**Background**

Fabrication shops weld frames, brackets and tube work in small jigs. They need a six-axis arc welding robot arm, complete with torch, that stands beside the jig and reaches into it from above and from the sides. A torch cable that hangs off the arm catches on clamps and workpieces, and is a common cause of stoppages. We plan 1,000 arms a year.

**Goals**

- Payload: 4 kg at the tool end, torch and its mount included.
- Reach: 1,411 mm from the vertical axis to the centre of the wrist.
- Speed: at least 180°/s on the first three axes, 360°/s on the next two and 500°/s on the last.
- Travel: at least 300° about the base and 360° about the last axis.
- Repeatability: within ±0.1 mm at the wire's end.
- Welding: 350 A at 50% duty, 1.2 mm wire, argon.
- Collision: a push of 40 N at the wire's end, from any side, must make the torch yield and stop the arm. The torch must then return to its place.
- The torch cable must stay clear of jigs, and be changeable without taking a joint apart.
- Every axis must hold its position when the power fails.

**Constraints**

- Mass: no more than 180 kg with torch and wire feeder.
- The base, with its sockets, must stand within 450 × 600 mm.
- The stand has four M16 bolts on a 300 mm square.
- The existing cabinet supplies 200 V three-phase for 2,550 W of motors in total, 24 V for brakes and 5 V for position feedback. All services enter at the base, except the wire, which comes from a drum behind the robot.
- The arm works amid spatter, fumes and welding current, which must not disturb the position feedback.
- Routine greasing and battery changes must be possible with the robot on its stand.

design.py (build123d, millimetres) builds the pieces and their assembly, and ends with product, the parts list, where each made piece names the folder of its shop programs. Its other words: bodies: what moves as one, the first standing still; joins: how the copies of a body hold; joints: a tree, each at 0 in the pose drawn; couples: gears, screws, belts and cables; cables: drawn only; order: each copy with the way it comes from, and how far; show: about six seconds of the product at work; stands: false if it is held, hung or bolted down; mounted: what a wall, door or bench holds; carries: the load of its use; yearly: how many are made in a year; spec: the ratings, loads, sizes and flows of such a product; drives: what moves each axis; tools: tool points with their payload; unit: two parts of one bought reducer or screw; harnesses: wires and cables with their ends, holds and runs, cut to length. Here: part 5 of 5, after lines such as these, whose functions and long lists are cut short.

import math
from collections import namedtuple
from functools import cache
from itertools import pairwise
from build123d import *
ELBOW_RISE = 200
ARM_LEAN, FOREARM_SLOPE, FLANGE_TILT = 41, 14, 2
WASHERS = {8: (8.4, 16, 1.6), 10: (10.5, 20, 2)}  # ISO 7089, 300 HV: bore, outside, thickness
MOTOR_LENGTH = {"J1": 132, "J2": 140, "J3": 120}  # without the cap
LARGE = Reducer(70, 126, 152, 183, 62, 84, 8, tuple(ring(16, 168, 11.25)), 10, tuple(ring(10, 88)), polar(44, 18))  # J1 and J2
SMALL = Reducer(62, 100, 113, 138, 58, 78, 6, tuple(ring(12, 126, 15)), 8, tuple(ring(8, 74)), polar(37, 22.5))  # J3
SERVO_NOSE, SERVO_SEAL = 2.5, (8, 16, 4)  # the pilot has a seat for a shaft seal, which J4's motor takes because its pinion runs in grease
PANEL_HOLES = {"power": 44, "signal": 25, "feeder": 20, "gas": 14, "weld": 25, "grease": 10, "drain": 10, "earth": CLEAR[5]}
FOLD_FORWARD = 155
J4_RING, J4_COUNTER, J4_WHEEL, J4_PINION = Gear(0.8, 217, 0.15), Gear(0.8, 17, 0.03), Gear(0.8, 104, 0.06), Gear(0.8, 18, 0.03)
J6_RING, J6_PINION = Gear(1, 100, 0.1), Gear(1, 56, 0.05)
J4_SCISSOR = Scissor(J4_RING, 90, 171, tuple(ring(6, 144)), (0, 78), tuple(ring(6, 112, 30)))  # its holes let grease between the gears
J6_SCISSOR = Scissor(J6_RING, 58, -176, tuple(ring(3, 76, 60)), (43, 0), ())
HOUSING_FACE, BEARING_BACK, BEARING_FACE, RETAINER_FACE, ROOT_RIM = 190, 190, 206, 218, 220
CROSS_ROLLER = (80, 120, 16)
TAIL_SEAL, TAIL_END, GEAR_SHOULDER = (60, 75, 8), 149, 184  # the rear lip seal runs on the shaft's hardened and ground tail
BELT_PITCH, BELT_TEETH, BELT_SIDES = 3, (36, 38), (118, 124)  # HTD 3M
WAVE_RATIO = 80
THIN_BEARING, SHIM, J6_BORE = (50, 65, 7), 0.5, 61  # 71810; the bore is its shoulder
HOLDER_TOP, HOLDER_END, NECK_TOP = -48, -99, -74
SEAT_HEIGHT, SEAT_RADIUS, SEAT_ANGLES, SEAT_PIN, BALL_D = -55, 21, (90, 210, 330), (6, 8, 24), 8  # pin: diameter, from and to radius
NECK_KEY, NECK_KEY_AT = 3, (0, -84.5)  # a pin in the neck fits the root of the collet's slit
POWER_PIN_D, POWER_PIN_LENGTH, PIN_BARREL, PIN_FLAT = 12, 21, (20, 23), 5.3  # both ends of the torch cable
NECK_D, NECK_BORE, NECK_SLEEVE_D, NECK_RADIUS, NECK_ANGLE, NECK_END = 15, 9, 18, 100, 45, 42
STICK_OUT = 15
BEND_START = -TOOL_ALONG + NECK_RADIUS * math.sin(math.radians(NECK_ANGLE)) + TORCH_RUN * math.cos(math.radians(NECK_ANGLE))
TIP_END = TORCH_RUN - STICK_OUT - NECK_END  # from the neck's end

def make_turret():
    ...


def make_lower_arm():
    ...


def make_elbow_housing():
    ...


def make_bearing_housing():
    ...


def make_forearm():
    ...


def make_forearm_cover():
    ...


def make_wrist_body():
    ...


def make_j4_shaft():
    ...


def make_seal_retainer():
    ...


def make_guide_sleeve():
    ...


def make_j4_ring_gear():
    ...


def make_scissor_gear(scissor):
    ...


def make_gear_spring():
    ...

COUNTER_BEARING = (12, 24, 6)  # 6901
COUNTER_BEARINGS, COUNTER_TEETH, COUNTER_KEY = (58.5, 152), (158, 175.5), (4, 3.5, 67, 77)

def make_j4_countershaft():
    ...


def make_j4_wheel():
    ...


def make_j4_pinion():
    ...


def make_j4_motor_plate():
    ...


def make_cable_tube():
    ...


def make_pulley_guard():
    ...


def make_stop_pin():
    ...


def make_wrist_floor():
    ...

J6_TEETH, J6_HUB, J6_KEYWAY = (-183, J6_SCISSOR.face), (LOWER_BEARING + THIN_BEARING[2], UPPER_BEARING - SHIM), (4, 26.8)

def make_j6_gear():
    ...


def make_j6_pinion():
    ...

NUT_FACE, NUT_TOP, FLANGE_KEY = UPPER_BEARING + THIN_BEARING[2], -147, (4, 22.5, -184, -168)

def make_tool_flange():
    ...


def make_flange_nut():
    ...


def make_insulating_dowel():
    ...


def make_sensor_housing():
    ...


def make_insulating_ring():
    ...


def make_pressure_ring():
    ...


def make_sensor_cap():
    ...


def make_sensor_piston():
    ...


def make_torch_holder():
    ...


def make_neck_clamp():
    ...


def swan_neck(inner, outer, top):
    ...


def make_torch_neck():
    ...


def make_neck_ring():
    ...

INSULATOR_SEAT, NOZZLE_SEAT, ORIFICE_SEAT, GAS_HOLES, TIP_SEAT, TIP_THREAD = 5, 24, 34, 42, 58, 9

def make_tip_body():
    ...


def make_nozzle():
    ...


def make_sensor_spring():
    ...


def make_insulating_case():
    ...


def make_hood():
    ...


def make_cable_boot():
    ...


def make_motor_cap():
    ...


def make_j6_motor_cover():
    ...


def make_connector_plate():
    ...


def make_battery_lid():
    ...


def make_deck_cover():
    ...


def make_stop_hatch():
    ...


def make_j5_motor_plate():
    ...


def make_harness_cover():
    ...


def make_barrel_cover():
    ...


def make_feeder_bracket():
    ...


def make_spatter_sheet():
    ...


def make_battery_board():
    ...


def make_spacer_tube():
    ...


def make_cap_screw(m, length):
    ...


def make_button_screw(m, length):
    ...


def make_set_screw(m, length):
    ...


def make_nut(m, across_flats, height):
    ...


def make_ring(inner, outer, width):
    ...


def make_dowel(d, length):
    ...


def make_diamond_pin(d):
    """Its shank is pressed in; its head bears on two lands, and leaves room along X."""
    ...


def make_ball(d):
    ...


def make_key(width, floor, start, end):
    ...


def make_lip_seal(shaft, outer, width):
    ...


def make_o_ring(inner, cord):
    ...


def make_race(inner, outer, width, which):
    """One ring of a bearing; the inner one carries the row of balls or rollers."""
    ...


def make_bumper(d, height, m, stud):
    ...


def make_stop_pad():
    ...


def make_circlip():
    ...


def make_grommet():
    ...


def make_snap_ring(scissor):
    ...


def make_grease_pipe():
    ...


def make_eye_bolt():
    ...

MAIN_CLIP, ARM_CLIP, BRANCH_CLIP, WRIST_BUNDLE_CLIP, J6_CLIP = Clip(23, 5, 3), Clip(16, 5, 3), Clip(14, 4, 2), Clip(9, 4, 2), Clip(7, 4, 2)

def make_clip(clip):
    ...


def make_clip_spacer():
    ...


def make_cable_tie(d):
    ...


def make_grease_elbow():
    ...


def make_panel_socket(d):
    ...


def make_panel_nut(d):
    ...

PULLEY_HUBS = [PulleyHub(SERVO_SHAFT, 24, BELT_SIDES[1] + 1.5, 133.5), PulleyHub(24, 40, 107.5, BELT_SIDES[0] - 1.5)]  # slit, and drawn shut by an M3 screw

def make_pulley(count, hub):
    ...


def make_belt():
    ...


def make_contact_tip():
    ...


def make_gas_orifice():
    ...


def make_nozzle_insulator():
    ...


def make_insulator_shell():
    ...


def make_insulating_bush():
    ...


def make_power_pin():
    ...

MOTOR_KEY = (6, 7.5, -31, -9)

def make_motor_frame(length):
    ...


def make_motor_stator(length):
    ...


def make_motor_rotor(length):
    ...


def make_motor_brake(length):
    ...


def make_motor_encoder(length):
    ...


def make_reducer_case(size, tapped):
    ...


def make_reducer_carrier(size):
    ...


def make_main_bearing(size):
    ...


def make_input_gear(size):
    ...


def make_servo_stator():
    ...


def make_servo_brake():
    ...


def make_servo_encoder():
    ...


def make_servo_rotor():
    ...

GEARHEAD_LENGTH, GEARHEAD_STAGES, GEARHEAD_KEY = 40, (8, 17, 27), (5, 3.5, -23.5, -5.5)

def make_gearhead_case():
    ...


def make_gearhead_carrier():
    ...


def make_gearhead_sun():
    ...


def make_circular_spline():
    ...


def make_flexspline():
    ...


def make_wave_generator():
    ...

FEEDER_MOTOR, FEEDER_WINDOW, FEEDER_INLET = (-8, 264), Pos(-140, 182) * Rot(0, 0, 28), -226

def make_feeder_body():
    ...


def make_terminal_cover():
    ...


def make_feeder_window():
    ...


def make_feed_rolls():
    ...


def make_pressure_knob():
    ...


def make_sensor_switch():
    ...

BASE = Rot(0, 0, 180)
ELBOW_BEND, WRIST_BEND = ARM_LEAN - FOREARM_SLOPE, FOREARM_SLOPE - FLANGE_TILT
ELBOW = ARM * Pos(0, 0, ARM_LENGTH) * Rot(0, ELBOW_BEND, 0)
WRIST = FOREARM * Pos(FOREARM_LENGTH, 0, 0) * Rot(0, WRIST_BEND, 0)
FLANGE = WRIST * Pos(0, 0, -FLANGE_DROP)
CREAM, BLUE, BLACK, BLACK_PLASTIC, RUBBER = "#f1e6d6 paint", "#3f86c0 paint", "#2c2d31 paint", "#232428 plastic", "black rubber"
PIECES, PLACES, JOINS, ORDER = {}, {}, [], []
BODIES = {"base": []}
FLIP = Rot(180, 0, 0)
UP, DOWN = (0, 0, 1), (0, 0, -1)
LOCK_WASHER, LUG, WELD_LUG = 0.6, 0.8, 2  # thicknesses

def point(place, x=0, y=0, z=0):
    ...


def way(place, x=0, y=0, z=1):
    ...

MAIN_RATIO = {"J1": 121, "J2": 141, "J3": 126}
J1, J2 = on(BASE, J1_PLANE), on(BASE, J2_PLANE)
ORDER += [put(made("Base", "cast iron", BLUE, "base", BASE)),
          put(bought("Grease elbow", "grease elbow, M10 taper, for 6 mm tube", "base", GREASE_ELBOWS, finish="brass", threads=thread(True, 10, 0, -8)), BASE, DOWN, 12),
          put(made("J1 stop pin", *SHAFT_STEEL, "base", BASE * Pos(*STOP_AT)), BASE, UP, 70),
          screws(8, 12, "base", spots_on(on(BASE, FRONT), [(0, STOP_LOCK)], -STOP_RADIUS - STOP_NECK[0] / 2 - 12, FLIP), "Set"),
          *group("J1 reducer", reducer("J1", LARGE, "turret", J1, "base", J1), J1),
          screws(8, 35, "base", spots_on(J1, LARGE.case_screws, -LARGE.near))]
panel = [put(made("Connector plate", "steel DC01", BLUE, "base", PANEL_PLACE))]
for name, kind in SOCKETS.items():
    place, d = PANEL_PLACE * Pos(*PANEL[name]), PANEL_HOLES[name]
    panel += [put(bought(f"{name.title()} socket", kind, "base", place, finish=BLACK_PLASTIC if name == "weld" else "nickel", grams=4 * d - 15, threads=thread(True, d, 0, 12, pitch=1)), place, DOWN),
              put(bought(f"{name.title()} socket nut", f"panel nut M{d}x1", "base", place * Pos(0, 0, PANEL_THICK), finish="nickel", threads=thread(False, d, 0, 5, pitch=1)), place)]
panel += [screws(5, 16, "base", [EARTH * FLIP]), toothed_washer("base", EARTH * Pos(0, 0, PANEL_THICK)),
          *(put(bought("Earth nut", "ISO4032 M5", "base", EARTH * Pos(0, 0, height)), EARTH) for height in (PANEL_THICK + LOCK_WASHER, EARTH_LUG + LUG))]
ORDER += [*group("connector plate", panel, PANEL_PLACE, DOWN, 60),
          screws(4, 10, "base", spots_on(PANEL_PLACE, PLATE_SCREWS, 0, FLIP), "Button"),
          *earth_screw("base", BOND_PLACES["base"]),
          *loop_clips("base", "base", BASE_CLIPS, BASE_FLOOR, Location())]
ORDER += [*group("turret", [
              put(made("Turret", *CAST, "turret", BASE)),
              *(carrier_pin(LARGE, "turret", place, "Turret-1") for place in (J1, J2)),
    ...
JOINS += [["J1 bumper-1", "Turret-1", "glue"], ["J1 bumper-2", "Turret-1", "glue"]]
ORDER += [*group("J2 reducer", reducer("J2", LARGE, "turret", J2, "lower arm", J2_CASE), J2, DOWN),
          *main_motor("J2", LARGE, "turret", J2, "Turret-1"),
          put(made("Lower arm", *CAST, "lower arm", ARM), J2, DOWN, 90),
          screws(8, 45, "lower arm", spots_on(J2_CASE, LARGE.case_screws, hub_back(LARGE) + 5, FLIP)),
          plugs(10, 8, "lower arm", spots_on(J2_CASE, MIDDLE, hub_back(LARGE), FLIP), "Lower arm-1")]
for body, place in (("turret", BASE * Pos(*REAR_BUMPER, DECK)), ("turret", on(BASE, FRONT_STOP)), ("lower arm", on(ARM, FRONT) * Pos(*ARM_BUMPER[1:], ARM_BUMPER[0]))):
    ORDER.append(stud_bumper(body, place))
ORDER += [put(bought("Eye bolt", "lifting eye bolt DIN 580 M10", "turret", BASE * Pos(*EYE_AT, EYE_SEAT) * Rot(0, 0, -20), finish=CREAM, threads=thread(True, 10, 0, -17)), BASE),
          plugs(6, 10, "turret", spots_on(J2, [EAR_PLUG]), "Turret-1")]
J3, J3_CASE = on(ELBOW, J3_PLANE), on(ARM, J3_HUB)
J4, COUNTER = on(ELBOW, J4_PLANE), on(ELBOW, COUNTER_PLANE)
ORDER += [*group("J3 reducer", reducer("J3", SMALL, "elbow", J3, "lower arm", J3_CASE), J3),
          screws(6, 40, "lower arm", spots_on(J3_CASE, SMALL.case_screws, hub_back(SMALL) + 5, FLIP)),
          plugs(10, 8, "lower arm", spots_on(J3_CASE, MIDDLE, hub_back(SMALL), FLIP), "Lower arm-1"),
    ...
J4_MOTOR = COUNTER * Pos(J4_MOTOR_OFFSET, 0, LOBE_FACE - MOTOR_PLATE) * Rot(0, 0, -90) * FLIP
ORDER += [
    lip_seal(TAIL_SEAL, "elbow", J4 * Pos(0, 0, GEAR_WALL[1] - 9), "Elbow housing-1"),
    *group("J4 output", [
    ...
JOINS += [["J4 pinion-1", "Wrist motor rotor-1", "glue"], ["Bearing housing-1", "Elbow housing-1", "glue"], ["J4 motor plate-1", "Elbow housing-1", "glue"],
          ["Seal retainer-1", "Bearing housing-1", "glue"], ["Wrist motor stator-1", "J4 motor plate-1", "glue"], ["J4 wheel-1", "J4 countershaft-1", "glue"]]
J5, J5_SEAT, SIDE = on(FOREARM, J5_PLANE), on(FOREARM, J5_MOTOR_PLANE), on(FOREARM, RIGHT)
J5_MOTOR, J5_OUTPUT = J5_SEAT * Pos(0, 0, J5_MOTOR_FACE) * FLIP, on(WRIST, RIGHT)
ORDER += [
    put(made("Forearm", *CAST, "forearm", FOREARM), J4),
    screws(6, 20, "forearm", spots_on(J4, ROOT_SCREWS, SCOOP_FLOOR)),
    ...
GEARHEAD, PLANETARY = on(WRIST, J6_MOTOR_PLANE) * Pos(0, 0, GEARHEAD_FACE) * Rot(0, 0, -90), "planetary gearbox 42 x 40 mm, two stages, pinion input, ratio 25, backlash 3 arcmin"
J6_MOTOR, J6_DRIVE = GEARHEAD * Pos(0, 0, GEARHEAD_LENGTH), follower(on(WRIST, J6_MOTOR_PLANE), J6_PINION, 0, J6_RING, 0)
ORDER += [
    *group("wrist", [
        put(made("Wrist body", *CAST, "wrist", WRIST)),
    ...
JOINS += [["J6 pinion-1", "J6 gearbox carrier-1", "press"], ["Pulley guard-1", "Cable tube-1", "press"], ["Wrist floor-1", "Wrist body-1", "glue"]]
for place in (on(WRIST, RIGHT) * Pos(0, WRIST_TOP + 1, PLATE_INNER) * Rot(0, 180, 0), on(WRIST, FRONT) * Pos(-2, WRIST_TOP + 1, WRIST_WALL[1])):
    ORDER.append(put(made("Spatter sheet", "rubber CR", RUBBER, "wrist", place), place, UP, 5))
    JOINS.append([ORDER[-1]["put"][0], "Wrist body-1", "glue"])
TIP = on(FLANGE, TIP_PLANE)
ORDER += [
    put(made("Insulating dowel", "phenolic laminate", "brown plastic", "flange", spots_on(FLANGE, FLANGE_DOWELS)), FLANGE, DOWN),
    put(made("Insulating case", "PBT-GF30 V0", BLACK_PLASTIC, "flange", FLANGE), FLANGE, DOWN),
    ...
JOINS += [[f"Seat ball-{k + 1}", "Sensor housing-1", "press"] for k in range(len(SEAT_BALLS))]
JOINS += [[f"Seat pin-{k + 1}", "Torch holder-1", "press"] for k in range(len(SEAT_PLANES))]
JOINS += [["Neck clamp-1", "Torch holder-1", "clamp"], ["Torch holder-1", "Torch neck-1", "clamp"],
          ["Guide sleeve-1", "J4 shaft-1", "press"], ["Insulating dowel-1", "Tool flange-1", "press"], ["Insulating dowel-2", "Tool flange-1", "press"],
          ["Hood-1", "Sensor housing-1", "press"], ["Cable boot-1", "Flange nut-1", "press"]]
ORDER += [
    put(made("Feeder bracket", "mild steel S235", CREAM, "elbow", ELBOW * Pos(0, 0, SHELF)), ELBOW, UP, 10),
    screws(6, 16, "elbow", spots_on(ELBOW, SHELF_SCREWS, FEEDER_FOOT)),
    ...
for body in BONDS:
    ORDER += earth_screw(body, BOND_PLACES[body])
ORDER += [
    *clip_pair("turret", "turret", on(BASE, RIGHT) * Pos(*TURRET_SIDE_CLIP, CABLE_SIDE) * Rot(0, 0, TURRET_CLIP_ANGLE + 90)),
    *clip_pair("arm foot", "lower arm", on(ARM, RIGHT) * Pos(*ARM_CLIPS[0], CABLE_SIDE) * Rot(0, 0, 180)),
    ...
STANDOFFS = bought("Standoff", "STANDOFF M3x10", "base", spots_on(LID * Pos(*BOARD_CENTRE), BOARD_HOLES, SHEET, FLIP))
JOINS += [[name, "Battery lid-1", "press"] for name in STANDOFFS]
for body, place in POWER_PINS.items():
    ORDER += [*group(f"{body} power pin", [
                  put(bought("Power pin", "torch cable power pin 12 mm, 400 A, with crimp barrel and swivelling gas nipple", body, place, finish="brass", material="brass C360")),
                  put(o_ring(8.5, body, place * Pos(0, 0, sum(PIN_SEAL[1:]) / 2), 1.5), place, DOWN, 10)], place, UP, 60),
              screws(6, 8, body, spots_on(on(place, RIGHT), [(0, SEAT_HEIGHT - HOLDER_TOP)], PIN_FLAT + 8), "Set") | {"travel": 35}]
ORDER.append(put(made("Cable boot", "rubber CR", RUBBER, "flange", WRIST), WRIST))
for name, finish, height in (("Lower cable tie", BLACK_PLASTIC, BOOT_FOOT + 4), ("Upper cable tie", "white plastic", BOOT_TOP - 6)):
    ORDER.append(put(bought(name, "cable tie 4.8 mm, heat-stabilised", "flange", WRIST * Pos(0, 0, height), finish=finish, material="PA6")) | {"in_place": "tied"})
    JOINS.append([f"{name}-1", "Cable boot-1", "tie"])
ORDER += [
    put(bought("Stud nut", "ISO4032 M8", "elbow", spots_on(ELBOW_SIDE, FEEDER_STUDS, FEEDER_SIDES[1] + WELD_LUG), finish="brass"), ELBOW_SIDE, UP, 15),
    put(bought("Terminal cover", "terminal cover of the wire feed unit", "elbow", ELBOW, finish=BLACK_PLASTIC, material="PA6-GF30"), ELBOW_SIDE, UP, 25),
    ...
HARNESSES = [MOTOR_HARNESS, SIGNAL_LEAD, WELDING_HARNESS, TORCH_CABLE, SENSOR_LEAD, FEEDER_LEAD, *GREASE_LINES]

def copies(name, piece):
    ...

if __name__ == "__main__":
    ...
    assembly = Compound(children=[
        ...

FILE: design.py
        *copies("Grease elbow", make_grease_elbow()),  # Grease elbow
        *copies("J1 stop pin", make_stop_pin()),  # J1 stop pin
        *copies("Set screw M8x12", make_set_screw(8, 12)),  # Set screw M8x12
        *copies("J1 reducer case", make_reducer_case(LARGE, False)),  # J1 reducer case
        *copies("J1 reducer carrier", make_reducer_carrier(LARGE)),  # J1 reducer carrier
        *copies("J1 main bearing", make_main_bearing(LARGE)),  # J1 main bearing
        *copies("J1 input gear", make_input_gear(LARGE)),  # J1 input gear
        *copies("O-ring 52x3", make_o_ring(52, 3)),  # O-ring 52x3
        *copies("O-ring 143x3", make_o_ring(143, 3)),  # O-ring 143x3
        *copies("Diamond pin 6x16", make_diamond_pin(6)),  # Diamond pin 6x16
        *copies("Diamond pin 4x12", make_diamond_pin(4)),  # Diamond pin 4x12
        *copies("Cap screw M8x35", make_cap_screw(8, 35)),  # Cap screw M8x35
        *copies("Cable clip 23", make_clip(MAIN_CLIP)),  # Cable clip 23
        *copies("Cap screw M5x12", make_cap_screw(5, 12)),  # Cap screw M5x12
        *copies("Turret", make_turret()),  # Turret
        *copies("J1 bumper", make_stop_pad()),  # J1 bumper
        *copies("Grease pipe", make_grease_pipe()),  # Grease pipe
        *copies("Set screw M8x8", make_set_screw(8, 8)),  # Set screw M8x8
        *copies("Hardened washer M10", make_ring(*WASHERS[10])),  # Hardened washer M10
        *copies("J1 motor frame", make_motor_frame(MOTOR_LENGTH["J1"])),  # J1 motor frame
        *copies("J1 motor stator", make_motor_stator(MOTOR_LENGTH["J1"])),  # J1 motor stator
        *copies("J1 motor rotor", make_motor_rotor(MOTOR_LENGTH["J1"])),  # J1 motor rotor
        *copies("J1 motor brake", make_motor_brake(MOTOR_LENGTH["J1"])),  # J1 motor brake
        *copies("J1 motor encoder", make_motor_encoder(MOTOR_LENGTH["J1"])),  # J1 motor encoder
        *copies("Motor cap", make_motor_cap()),  # Motor cap
        *copies("Button screw M3x8", make_button_screw(3, 8)),  # Button screw M3x8
        *copies("Key 6x6x22", make_key(*MOTOR_KEY)),  # Key 6x6x22
        *copies("Cap screw M6x70", make_cap_screw(6, 70)),  # Cap screw M6x70
        *copies("Cap screw M10x35", make_cap_screw(10, 35)),  # Cap screw M10x35
        *copies("Lip seal 35x52x8", make_lip_seal(35, 52, 8)),  # Lip seal 35x52x8
        *copies("Cap screw M8x25", make_cap_screw(8, 25)),  # Cap screw M8x25
        *copies("J2 reducer case", make_reducer_case(LARGE, True)),  # J2 reducer case
        *copies("J2 reducer carrier", make_reducer_carrier(LARGE)),  # J2 reducer carrier
        *copies("J2 main bearing", make_main_bearing(LARGE)),  # J2 main bearing
        *copies("J2 input gear", make_input_gear(LARGE)),  # J2 input gear
        *copies("J2 motor frame", make_motor_frame(MOTOR_LENGTH["J2"])),  # J2 motor frame
        *copies("J2 motor stator", make_motor_stator(MOTOR_LENGTH["J2"])),  # J2 motor stator
        *copies("J2 motor rotor", make_motor_rotor(MOTOR_LENGTH["J2"])),  # J2 motor rotor
        *copies("J2 motor brake", make_motor_brake(MOTOR_LENGTH["J2"])),  # J2 motor brake
        *copies("J2 motor encoder", make_motor_encoder(MOTOR_LENGTH["J2"])),  # J2 motor encoder
        *copies("Lower arm", make_lower_arm()),  # Lower arm
        *copies("Cap screw M8x45", make_cap_screw(8, 45)),  # Cap screw M8x45
        *copies("Set screw M10x8", make_set_screw(10, 8)),  # Set screw M10x8
        *copies("Bumper", make_bumper(28, 16, 6, 10)),  # Bumper
        *copies("Eye bolt", make_eye_bolt()),  # Eye bolt
        *copies("Set screw M6x10", make_set_screw(6, 10)),  # Set screw M6x10
        *copies("J3 reducer case", make_reducer_case(SMALL, True)),  # J3 reducer case
        *copies("J3 reducer carrier", make_reducer_carrier(SMALL)),  # J3 reducer carrier
        *copies("J3 main bearing", make_main_bearing(SMALL)),  # J3 main bearing
        *copies("J3 input gear", make_input_gear(SMALL)),  # J3 input gear
        *copies("O-ring 104x3", make_o_ring(104, 3)),  # O-ring 104x3
        *copies("Cap screw M6x40", make_cap_screw(6, 40)),  # Cap screw M6x40
        *copies("Elbow housing", make_elbow_housing()),  # Elbow housing
        *copies("Hardened washer M8", make_ring(*WASHERS[8])),  # Hardened washer M8
        *copies("J3 motor frame", make_motor_frame(MOTOR_LENGTH["J3"])),  # J3 motor frame
        *copies("J3 motor stator", make_motor_stator(MOTOR_LENGTH["J3"])),  # J3 motor stator
        *copies("J3 motor rotor", make_motor_rotor(MOTOR_LENGTH["J3"])),  # J3 motor rotor
        *copies("J3 motor brake", make_motor_brake(MOTOR_LENGTH["J3"])),  # J3 motor brake
        *copies("J3 motor encoder", make_motor_encoder(MOTOR_LENGTH["J3"])),  # J3 motor encoder
        *copies("Cap screw M6x60", make_cap_screw(6, 60)),  # Cap screw M6x60
        *copies("Lip seal 60x75x8", make_lip_seal(*TAIL_SEAL)),  # Lip seal 60x75x8
        *copies("Bearing housing", make_bearing_housing()),  # Bearing housing
        *copies("J4 bearing inner ring", make_race(*CROSS_ROLLER, "inner")),  # J4 bearing inner ring
        *copies("J4 bearing outer ring", make_race(*CROSS_ROLLER, "outer")),  # J4 bearing outer ring
        *copies("Seal retainer", make_seal_retainer()),  # Seal retainer
        *copies("Cap screw M4x20", make_cap_screw(4, 20)),  # Cap screw M4x20
        *copies("J4 shaft", make_j4_shaft()),  # J4 shaft
        *copies("Lip seal 95x115x8", make_lip_seal(95, 115, 8)),  # Lip seal 95x115x8
        *copies("J4 ring gear", make_j4_ring_gear()),  # J4 ring gear
        *copies("Gear spring", make_gear_spring()),  # Gear spring
        *copies("J4 scissor gear", make_scissor_gear(J4_SCISSOR)),  # J4 scissor gear
        *copies("Snap ring 90", make_snap_ring(J4_SCISSOR)),  # Snap ring 90
        *copies("Cap screw M4x25", make_cap_screw(4, 25)),  # Cap screw M4x25
        *copies("Cap screw M5x20", make_cap_screw(5, 20)),  # Cap screw M5x20
        *copies("Guide sleeve", make_guide_sleeve()),  # Guide sleeve
        *copies("J4 countershaft", make_j4_countershaft()),  # J4 countershaft
        *copies("Countershaft bearing inner ring", make_race(*COUNTER_BEARING, "inner")),  # Countershaft bearing inner ring
        *copies("Countershaft bearing outer ring", make_race(*COUNTER_BEARING, "outer")),  # Countershaft bearing outer ring
        *copies("Spacer tube", make_spacer_tube()),  # Spacer tube
        *copies("Circlip", make_circlip()),  # Circlip
        *copies("Key 4x4x10", make_key(*COUNTER_KEY)),  # Key 4x4x10
        *copies("J4 wheel", make_j4_wheel()),  # J4 wheel
        *copies("J4 motor plate", make_j4_motor_plate()),  # J4 motor plate
        *copies("Dowel 4x12", make_dowel(4, 12)),  # Dowel 4x12
        *copies("Wrist motor stator", make_servo_stator()),  # Wrist motor stator
        *copies("Wrist motor rotor", make_servo_rotor()),  # Wrist motor rotor
        *copies("Wrist motor brake", make_servo_brake()),  # Wrist motor brake
        *copies("Wrist motor encoder", make_servo_encoder()),  # Wrist motor encoder
        *copies("Lip seal 8x16x4", make_lip_seal(*SERVO_SEAL)),  # Lip seal 8x16x4
        *copies("J4 pinion", make_j4_pinion()),  # J4 pinion
        *copies("Set screw M3x3", make_set_screw(3, 3)),  # Set screw M3x3
        *copies("Cap screw M4x12", make_cap_screw(4, 12)),  # Cap screw M4x12
        *copies("Forearm", make_forearm()),  # Forearm
        *copies("Cap screw M6x20", make_cap_screw(6, 20)),  # Cap screw M6x20
        *copies("J5 circular spline", make_circular_spline()),  # J5 circular spline
        *copies("J5 output bearing", make_ring(52, 62, 5)),  # J5 output bearing
        *copies("J5 flexspline", make_flexspline()),  # J5 flexspline
        *copies("J5 wave generator", make_wave_generator()),  # J5 wave generator
        *copies("Reducer pulley", make_pulley(BELT_TEETH[1], PULLEY_HUBS[1])),  # Reducer pulley
        *copies("Cap screw M3x12", make_cap_screw(3, 12)),  # Cap screw M3x12

        *copies("J5 motor plate", make_j5_motor_plate()),  # J5 motor plate
        *copies("Cap screw M4x10", make_cap_screw(4, 10)),  # Cap screw M4x10
        *copies("Motor pulley", make_pulley(BELT_TEETH[0], PULLEY_HUBS[0])),  # Motor pulley
        *copies("Belt", make_belt()),  # Belt
        *copies("Button screw M4x12", make_button_screw(4, 12)),  # Button screw M4x12
        *copies("Wrist body", make_wrist_body()),  # Wrist body
        *copies("Grommet", make_grommet()),  # Grommet
        *copies("J6 gearbox case", make_gearhead_case()),  # J6 gearbox case
        *copies("J6 gearbox carrier", make_gearhead_carrier()),  # J6 gearbox carrier
        *copies("J6 gearbox sun", make_gearhead_sun()),  # J6 gearbox sun
        *copies("Button screw M3x12", make_button_screw(3, 12)),  # Button screw M3x12
        *copies("Key 5x5x18", make_key(*GEARHEAD_KEY)),  # Key 5x5x18
        *copies("J6 pinion", make_j6_pinion()),  # J6 pinion
        *copies("Wide washer", make_ring(4.3, 16, 1.5)),  # Wide washer
        *copies("Cap screw M4x8", make_cap_screw(4, 8)),  # Cap screw M4x8
        *copies("J6 bearing inner ring", make_race(*THIN_BEARING, "inner")),  # J6 bearing inner ring
        *copies("J6 bearing outer ring", make_race(*THIN_BEARING, "outer")),  # J6 bearing outer ring
        *copies("Dowel 3x12", make_dowel(3, 12)),  # Dowel 3x12
        *copies("Cable tube", make_cable_tube()),  # Cable tube
        *copies("Pulley guard", make_pulley_guard()),  # Pulley guard
        *copies("Cap screw M4x30", make_cap_screw(4, 30)),  # Cap screw M4x30
        *copies("Wrist floor", make_wrist_floor()),  # Wrist floor
        *copies("Lip seal 55x68x5", make_lip_seal(55, 68, 5)),  # Lip seal 55x68x5
        *copies("Tool flange", make_tool_flange()),  # Tool flange
        *copies("Key 4x4x16", make_key(*FLANGE_KEY)),  # Key 4x4x16
        *copies("J6 gear", make_j6_gear()),  # J6 gear
        *copies("J6 scissor gear", make_scissor_gear(J6_SCISSOR)),  # J6 scissor gear
        *copies("Snap ring 58", make_snap_ring(J6_SCISSOR)),  # Snap ring 58
        *copies("Bearing shim", make_ring(THIN_BEARING[0] + 0.1, 55, SHIM)),  # Bearing shim
        *copies("Cap screw M3x20", make_cap_screw(3, 20)),  # Cap screw M3x20
        *copies("Flange nut", make_flange_nut()),  # Flange nut
        *copies("Spatter sheet", make_spatter_sheet()),  # Spatter sheet
        *copies("Insulating dowel", make_insulating_dowel()),  # Insulating dowel
        *copies("Insulating case", make_insulating_case()),  # Insulating case
        *copies("Sensor housing", make_sensor_housing()),  # Sensor housing
        *copies("Seat ball", make_ball(BALL_D)),  # Seat ball
        *copies("Torch holder", make_torch_holder()),  # Torch holder
        *copies("Seat pin", make_dowel(SEAT_PIN[0] + 0.02, SEAT_PIN[2] - SEAT_PIN[1])),  # Seat pin
        *copies("O-ring 15x2", make_o_ring(NECK_D, 2)),  # O-ring 15x2
        *copies("Sensor piston", make_sensor_piston()),  # Sensor piston
        *copies("Sensor spring", make_sensor_spring()),  # Sensor spring
        *copies("Sensor cap", make_sensor_cap()),  # Sensor cap
        *copies("Sensor switch", make_sensor_switch()),  # Sensor switch
        *copies("Insulating bush", make_insulating_bush()),  # Insulating bush
        *copies("Insulating ring", make_insulating_ring()),  # Insulating ring
        *copies("Pressure ring", make_pressure_ring()),  # Pressure ring
        *copies("Spring washer", make_ring(5.3, 9, LOCK_WASHER)),  # Spring washer
        *copies("Neck clamp", make_neck_clamp()),  # Neck clamp
        *copies("Hood", make_hood()),  # Hood
        *copies("Torch neck", make_torch_neck()),  # Torch neck
        *copies("Neck sleeve", swan_neck(NECK_D, NECK_SLEEVE_D, HOLDER_END)),  # Neck sleeve
        *copies("Dowel 3x6", make_dowel(NECK_KEY, 6)),  # Dowel 3x6
        *copies("Neck ring", make_neck_ring()),  # Neck ring
        *copies("Tip body", make_tip_body()),  # Tip body
        *copies("Nozzle insulator", make_nozzle_insulator()),  # Nozzle insulator
        *copies("Insulator shell", make_insulator_shell()),  # Insulator shell
        *copies("Gas orifice", make_gas_orifice()),  # Gas orifice
        *copies("Contact tip", make_contact_tip()),  # Contact tip
        *copies("Nozzle", make_nozzle()),  # Nozzle
        *copies("Power pin", make_power_pin()),  # Power pin
        *copies("O-ring 8.5x1.5", make_o_ring(8.5, 1.5)),  # O-ring 8.5x1.5
        *copies("Set screw M6x8", make_set_screw(6, 8)),  # Set screw M6x8
        *copies("Cable boot", make_cable_boot()),  # Cable boot
        *copies("Lower cable tie", make_cable_tie(60.5)),  # Lower cable tie
        *copies("Upper cable tie", make_cable_tie(32)),  # Upper cable tie
        *copies("Feeder bracket", make_feeder_bracket()),  # Feeder bracket
        *copies("Cap screw M6x16", make_cap_screw(6, 16)),  # Cap screw M6x16
        *copies("Cable clip 14", make_clip(BRANCH_CLIP)),  # Cable clip 14
        *copies("Cable clip 9", make_clip(WRIST_BUNDLE_CLIP)),  # Cable clip 9
        *copies("Feeder body", make_feeder_body()),  # Feeder body
        *copies("Feeder window", make_feeder_window()),  # Feeder window
        *copies("Feed rolls", make_feed_rolls()),  # Feed rolls
        *copies("Pressure knob", make_pressure_knob()),  # Pressure knob
        *copies("Button screw M4x30", make_button_screw(4, 30)),  # Button screw M4x30
        *copies("Connector plate", make_connector_plate()),  # Connector plate
        *copies("Power socket", make_panel_socket(PANEL_HOLES["power"])),  # Power socket
        *copies("Power socket nut", make_panel_nut(PANEL_HOLES["power"])),  # Power socket nut
        *copies("Signal socket", make_panel_socket(PANEL_HOLES["signal"])),  # Signal socket
        *copies("Signal socket nut", make_panel_nut(PANEL_HOLES["signal"])),  # Signal socket nut
        *copies("Feeder socket", make_panel_socket(PANEL_HOLES["feeder"])),  # Feeder socket
        *copies("Feeder socket nut", make_panel_nut(PANEL_HOLES["feeder"])),  # Feeder socket nut
        *copies("Gas socket", make_panel_socket(PANEL_HOLES["gas"])),  # Gas socket
        *copies("Gas socket nut", make_panel_nut(PANEL_HOLES["gas"])),  # Gas socket nut
        *copies("Weld socket", make_panel_socket(PANEL_HOLES["weld"])),  # Weld socket
        *copies("Weld socket nut", make_panel_nut(PANEL_HOLES["weld"])),  # Weld socket nut
        *copies("Grease socket", make_panel_socket(PANEL_HOLES["grease"])),  # Grease socket
        *copies("Grease socket nut", make_panel_nut(PANEL_HOLES["grease"])),  # Grease socket nut
        *copies("Drain socket", make_panel_socket(PANEL_HOLES["drain"])),  # Drain socket
        *copies("Drain socket nut", make_panel_nut(PANEL_HOLES["drain"])),  # Drain socket nut
        *copies("Cap screw M5x16", make_cap_screw(5, 16)),  # Cap screw M5x16
        *copies("Toothed washer", make_ring(5.3, 10, LOCK_WASHER)),  # Toothed washer
        *copies("Earth nut", make_nut(5, 8, 4.7)),  # Earth nut
        *copies("Cap screw M5x10", make_cap_screw(5, 10)),  # Cap screw M5x10
        *copies("Cable clip 16", make_clip(ARM_CLIP)),  # Cable clip 16
        *copies("Clip spacer", make_clip_spacer()),  # Clip spacer
        *copies("Cable clip 7", make_clip(J6_CLIP)),  # Cable clip 7
        *copies("Button screw M4x10", make_button_screw(4, 10)),  # Button screw M4x10
        *copies("Standoff", make_ring(3, 4.2, 10)),  # Standoff
        *copies("Stud nut", make_nut(8, 13, 6.8)),  # Stud nut
        *copies("Terminal cover", make_terminal_cover()),  # Terminal cover
        *copies("Battery lid", make_battery_lid()),  # Battery lid
        *copies("Battery board", make_battery_board()),  # Battery board
        *copies("Deck cover", make_deck_cover()),  # Deck cover
        *copies("Stop hatch", make_stop_hatch()),  # Stop hatch
        *copies("Harness cover", make_harness_cover()),  # Harness cover
        *copies("Barrel cover", make_barrel_cover()),  # Barrel cover
        *copies("Forearm cover", make_forearm_cover()),  # Forearm cover
        *copies("J6 motor cover", make_j6_motor_cover()),  # J6 motor cover
        *copies("Button screw M6x10", make_button_screw(6, 10)),  # Button screw M6x10
        *copies("Set screw M5x6", make_set_screw(5, 6)),  # Set screw M5x6
    ])


def hinge(name, parent, child, place, limits=None):
    joint = {"name": name, "type": "hinge", "on": parent, "moves": child, "at": point(place), "axis": way(place)}
    return joint | {"range": list(limits)} if limits else joint


def drive(joint, fixed, moving, rated, peak, speed):
    return {"joint": joint, "by": [fixed, moving], "rated": rated, "peak": peak, "speed": speed, "brake": True}


product = {
    "name": "Six-axis through-arm arc welding robot",
    "yearly": 1000,
    "pieces": PIECES,
    "bodies": BODIES,
    "joins": JOINS,
    "joints": [
        hinge("J1", "base", "turret", J1 * Pos(0, 0, -LARGE.near), (-170, 170)),
        hinge("J2", "turret", "lower arm", J2 * Pos(0, 0, -LARGE.near), (ARM_LEAN - 90, ARM_LEAN + FOLD_FORWARD)),
        hinge("J3", "lower arm", "elbow", J3 * Pos(0, 0, -SMALL.near), (-180 - ELBOW_BEND, 85 - ELBOW_BEND)),
        hinge("J4", "elbow", "forearm", J4 * Pos(0, 0, BEARING_BACK + 8), (-155, 155)),
        hinge("J5", "forearm", "wrist", J5 * Pos(0, 0, 85), (WRIST_BEND - 45, WRIST_BEND + 225)),
        hinge("J6", "wrist", "flange", WRIST * Pos(0, 0, J6_TEETH[1]), (-205, 205)),
        hinge("J1 rotor", "turret", "J1 rotor", J1),
        hinge("J2 rotor", "turret", "J2 rotor", J2),
        hinge("J3 rotor", "elbow", "J3 rotor", J3),
        hinge("J4 countershaft", "elbow", "J4 countershaft", COUNTER * Pos(0, 0, COUNTER_BEARINGS[1])),
        hinge("J4 rotor", "elbow", "J4 rotor", J4_MOTOR * FLIP),
        hinge("J5 input", "forearm", "J5 input", J5 * Pos(0, 0, 103)),
        hinge("J5 rotor", "forearm", "J5 rotor", J5_MOTOR * FLIP),
        hinge("J6 pinion", "wrist", "J6 pinion", GEARHEAD),
        hinge("J6 rotor", "wrist", "J6 rotor", J6_MOTOR),
    ],
    "couples": [
        # Each main motor rides with its reducer's carrier, so the ratio is one less than the reducer's.
        {"follows": "J1 rotor", "drive": "J1", "ratio": MAIN_RATIO["J1"] - 1, "between": ["J1 input gear-1", "J1 reducer carrier-1"], "unit": True},
        {"follows": "J2 rotor", "drive": "J2", "ratio": 1 - MAIN_RATIO["J2"], "between": ["J2 input gear-1", "J2 reducer case-1"], "unit": True},
        {"follows": "J3 rotor", "drive": "J3", "ratio": MAIN_RATIO["J3"] - 1, "between": ["J3 input gear-1", "J3 reducer carrier-1"], "unit": True},
        {"follows": "J4 countershaft", "drive": "J4", "ratio": -J4_RING.teeth / J4_COUNTER.teeth, "between": ["J4 countershaft-1", "J4 ring gear-1"]},
        {"follows": "J4 rotor", "drive": "J4 countershaft", "ratio": -J4_WHEEL.teeth / J4_PINION.teeth, "between": ["J4 pinion-1", "J4 wheel-1"]},
        {"follows": "J5 input", "drive": "J5", "ratio": -WAVE_RATIO, "between": ["J5 wave generator-1", "J5 flexspline-1"], "unit": True},
        {"follows": "J5 rotor", "drive": "J5 input", "between": ["Motor pulley-1", "Reducer pulley-1"], "belt": "Belt-1"},
        {"follows": "J6 pinion", "drive": "J6", "ratio": -J6_RING.teeth / J6_PINION.teeth, "between": ["J6 pinion-1", "J6 gear-1"]},
        {"follows": "J6 rotor", "drive": "J6 pinion", "ratio": 25, "between": ["J6 gearbox sun-1", "J6 gearbox carrier-1"], "unit": True},
    ],
    # motor torque x ratio x efficiency: 3.6, 4.8 and 2.4 N m at 0.8; 0.32 N m x 73.8 x 0.9, x 84.4 x 0.75 and x 44.6 x 0.85.
    # Peaks are three times that, or less where the gearing bears less. Rated torque holds up to the motors' rated 2000 and 3000 rpm;
    # the top speeds, 4200 to 4900 rpm on J1 to J3 and 4500 to 5900 on J4 to J6, are reached only in passing, within their 5000 and 6000 rpm.
    "drives": [
        drive("J1", "J1 motor stator-1", "J1 motor rotor-1", 345, 1035, 210),
        drive("J2", "J2 motor stator-1", "J2 motor rotor-1", 535, 1500, 210),
        drive("J3", "J3 motor stator-1", "J3 motor rotor-1", 240, 610, 210),
        drive("J4", "Wrist motor stator-1", "Wrist motor rotor-1", 21.2, 63, 420),
        drive("J5", "Wrist motor stator-2", "Wrist motor rotor-2", 20.2, 56, 420),
        drive("J6", "Wrist motor stator-3", "Wrist motor rotor-3", 12, 24, 600),
    ],
    "tools": [{"on": "Tool flange-1", "at": point(FLANGE), "payload_kg": 4}],
    "harnesses": HARNESSES,
    # Supplies, all from the cabinet and the welding power source through the base's sockets:
    #   servo power, three-phase 200 V: J1 5.6 A, J2 7.5 A, J3 3.8 A, J4 to J6 0.9 A each, by one motor cable each from the power socket
    #   brakes, 24 V: 0.7 A on J1 to J3, 0.3 A on J4 to J6, two cores of the same cables; the stop circuit in the cabinet cuts both supplies
    #   encoders, 5 V 0.6 A: signal socket, battery board, one screened cable each (three screened pairs on J6); 3.6 V back-up from the board's cell
    #   feeder motor 48 V 2.2 A from the welding power source, its encoder, the gas valve and the shock sensor's stop input, 24 V: feeder socket, feeder cable
    #   welding current, 350 A at 50% duty: welding socket, four leads, feeder, torch cable, holder, neck, tip, and back through the work
    #   the cabinet and the welding power source hold the breakers and fuses of all these
    "cables": [
        {"d": 22, "finish": RUBBER, "through": [["elbow", point(ELBOW, FEEDER_INLET, 0, ELBOW_RISE), way(ELBOW, -1, 0, -0.2)],
                                                ["elbow", point(ELBOW, -466, 0, 88), way(ELBOW, -1, 0, -0.95)]]},
        {"d": 13, "finish": "#3fb0dc plastic", "through": [["elbow", point(ELBOW, -466, 0, 88), way(ELBOW, -1, 0, -0.95)],
                                                           ["turret", point(BASE, -790, 0, 530), way(BASE, -0.28, 0, -1)],
                                                           ["turret", point(BASE, -960, 0, 185), way(BASE, -1, 0, -0.9)],
                                                           ["turret", point(BASE, -1100, 0, 100), way(BASE, -1, 0, -0.4)]]},
        {"d": 4, "finish": "steel", "through": [["flange", point(FLANGE, 0, 0, HOLDER_TOP), way(FLANGE, *DOWN)], ["flange", point(FLANGE, 0, 0, BEND_START), way(FLANGE, *DOWN)],
                                                ["flange", point(TIP, 0, 0, -NECK_END), way(TIP)], ["flange", point(TIP, 0, 0, TIP_SEAT - 7), way(TIP)]]},
        {"d": 1.2, "finish": "copper", "through": [["flange", point(TIP, 0, 0, along), way(TIP)] for along in (TIP_SEAT - 7, TIP_END + STICK_OUT)]},
    ],
    "order": ORDER,
    "show": [
        {"move": {"J1": 35, "J2": 48, "J3": -14, "J4": 0, "J5": 32, "J6": -60}, "seconds": 1.4},
        {"move": {"J1": 25, "J2": 66, "J3": -22, "J4": 20, "J5": 42, "J6": -105}, "seconds": 0.8},
        {"move": {"J1": -20, "J2": 66, "J3": -22, "J4": -20, "J5": 42, "J6": -60}, "seconds": 1.8, "steady": True},
        {"move": {"J1": -20, "J2": 78, "J3": -42, "J4": 0, "J5": 34, "J6": 110}, "seconds": 1.2, "steady": True},
        {"move": {"J1": 0, "J2": 0, "J3": 0, "J4": 0, "J5": 0, "J6": 0}, "seconds": 1.4},
    ],
    "carries": [{"on": ["Tool flange-1"], "newtons": 40}, {"on": ["Elbow housing-1"], "newtons": 100}],
    "stands": False,
    "mounted": ["Base-1"],
    "spec": {"grams": 160000,  # the arm's 154 kg, with an estimated 4 kg of feeder and 1.9 kg of torch
             "volts": 200, "watts": 2550,
             "flows": [{"of": "argon", "bar": 0.05, "in": point(FLANGE, 0, 0, HOLDER_TOP + PIN_BARREL[1] - 2), "out": point(TIP, 4.8, 0, TIP_END - 6), "bore": 0.8}]},
}
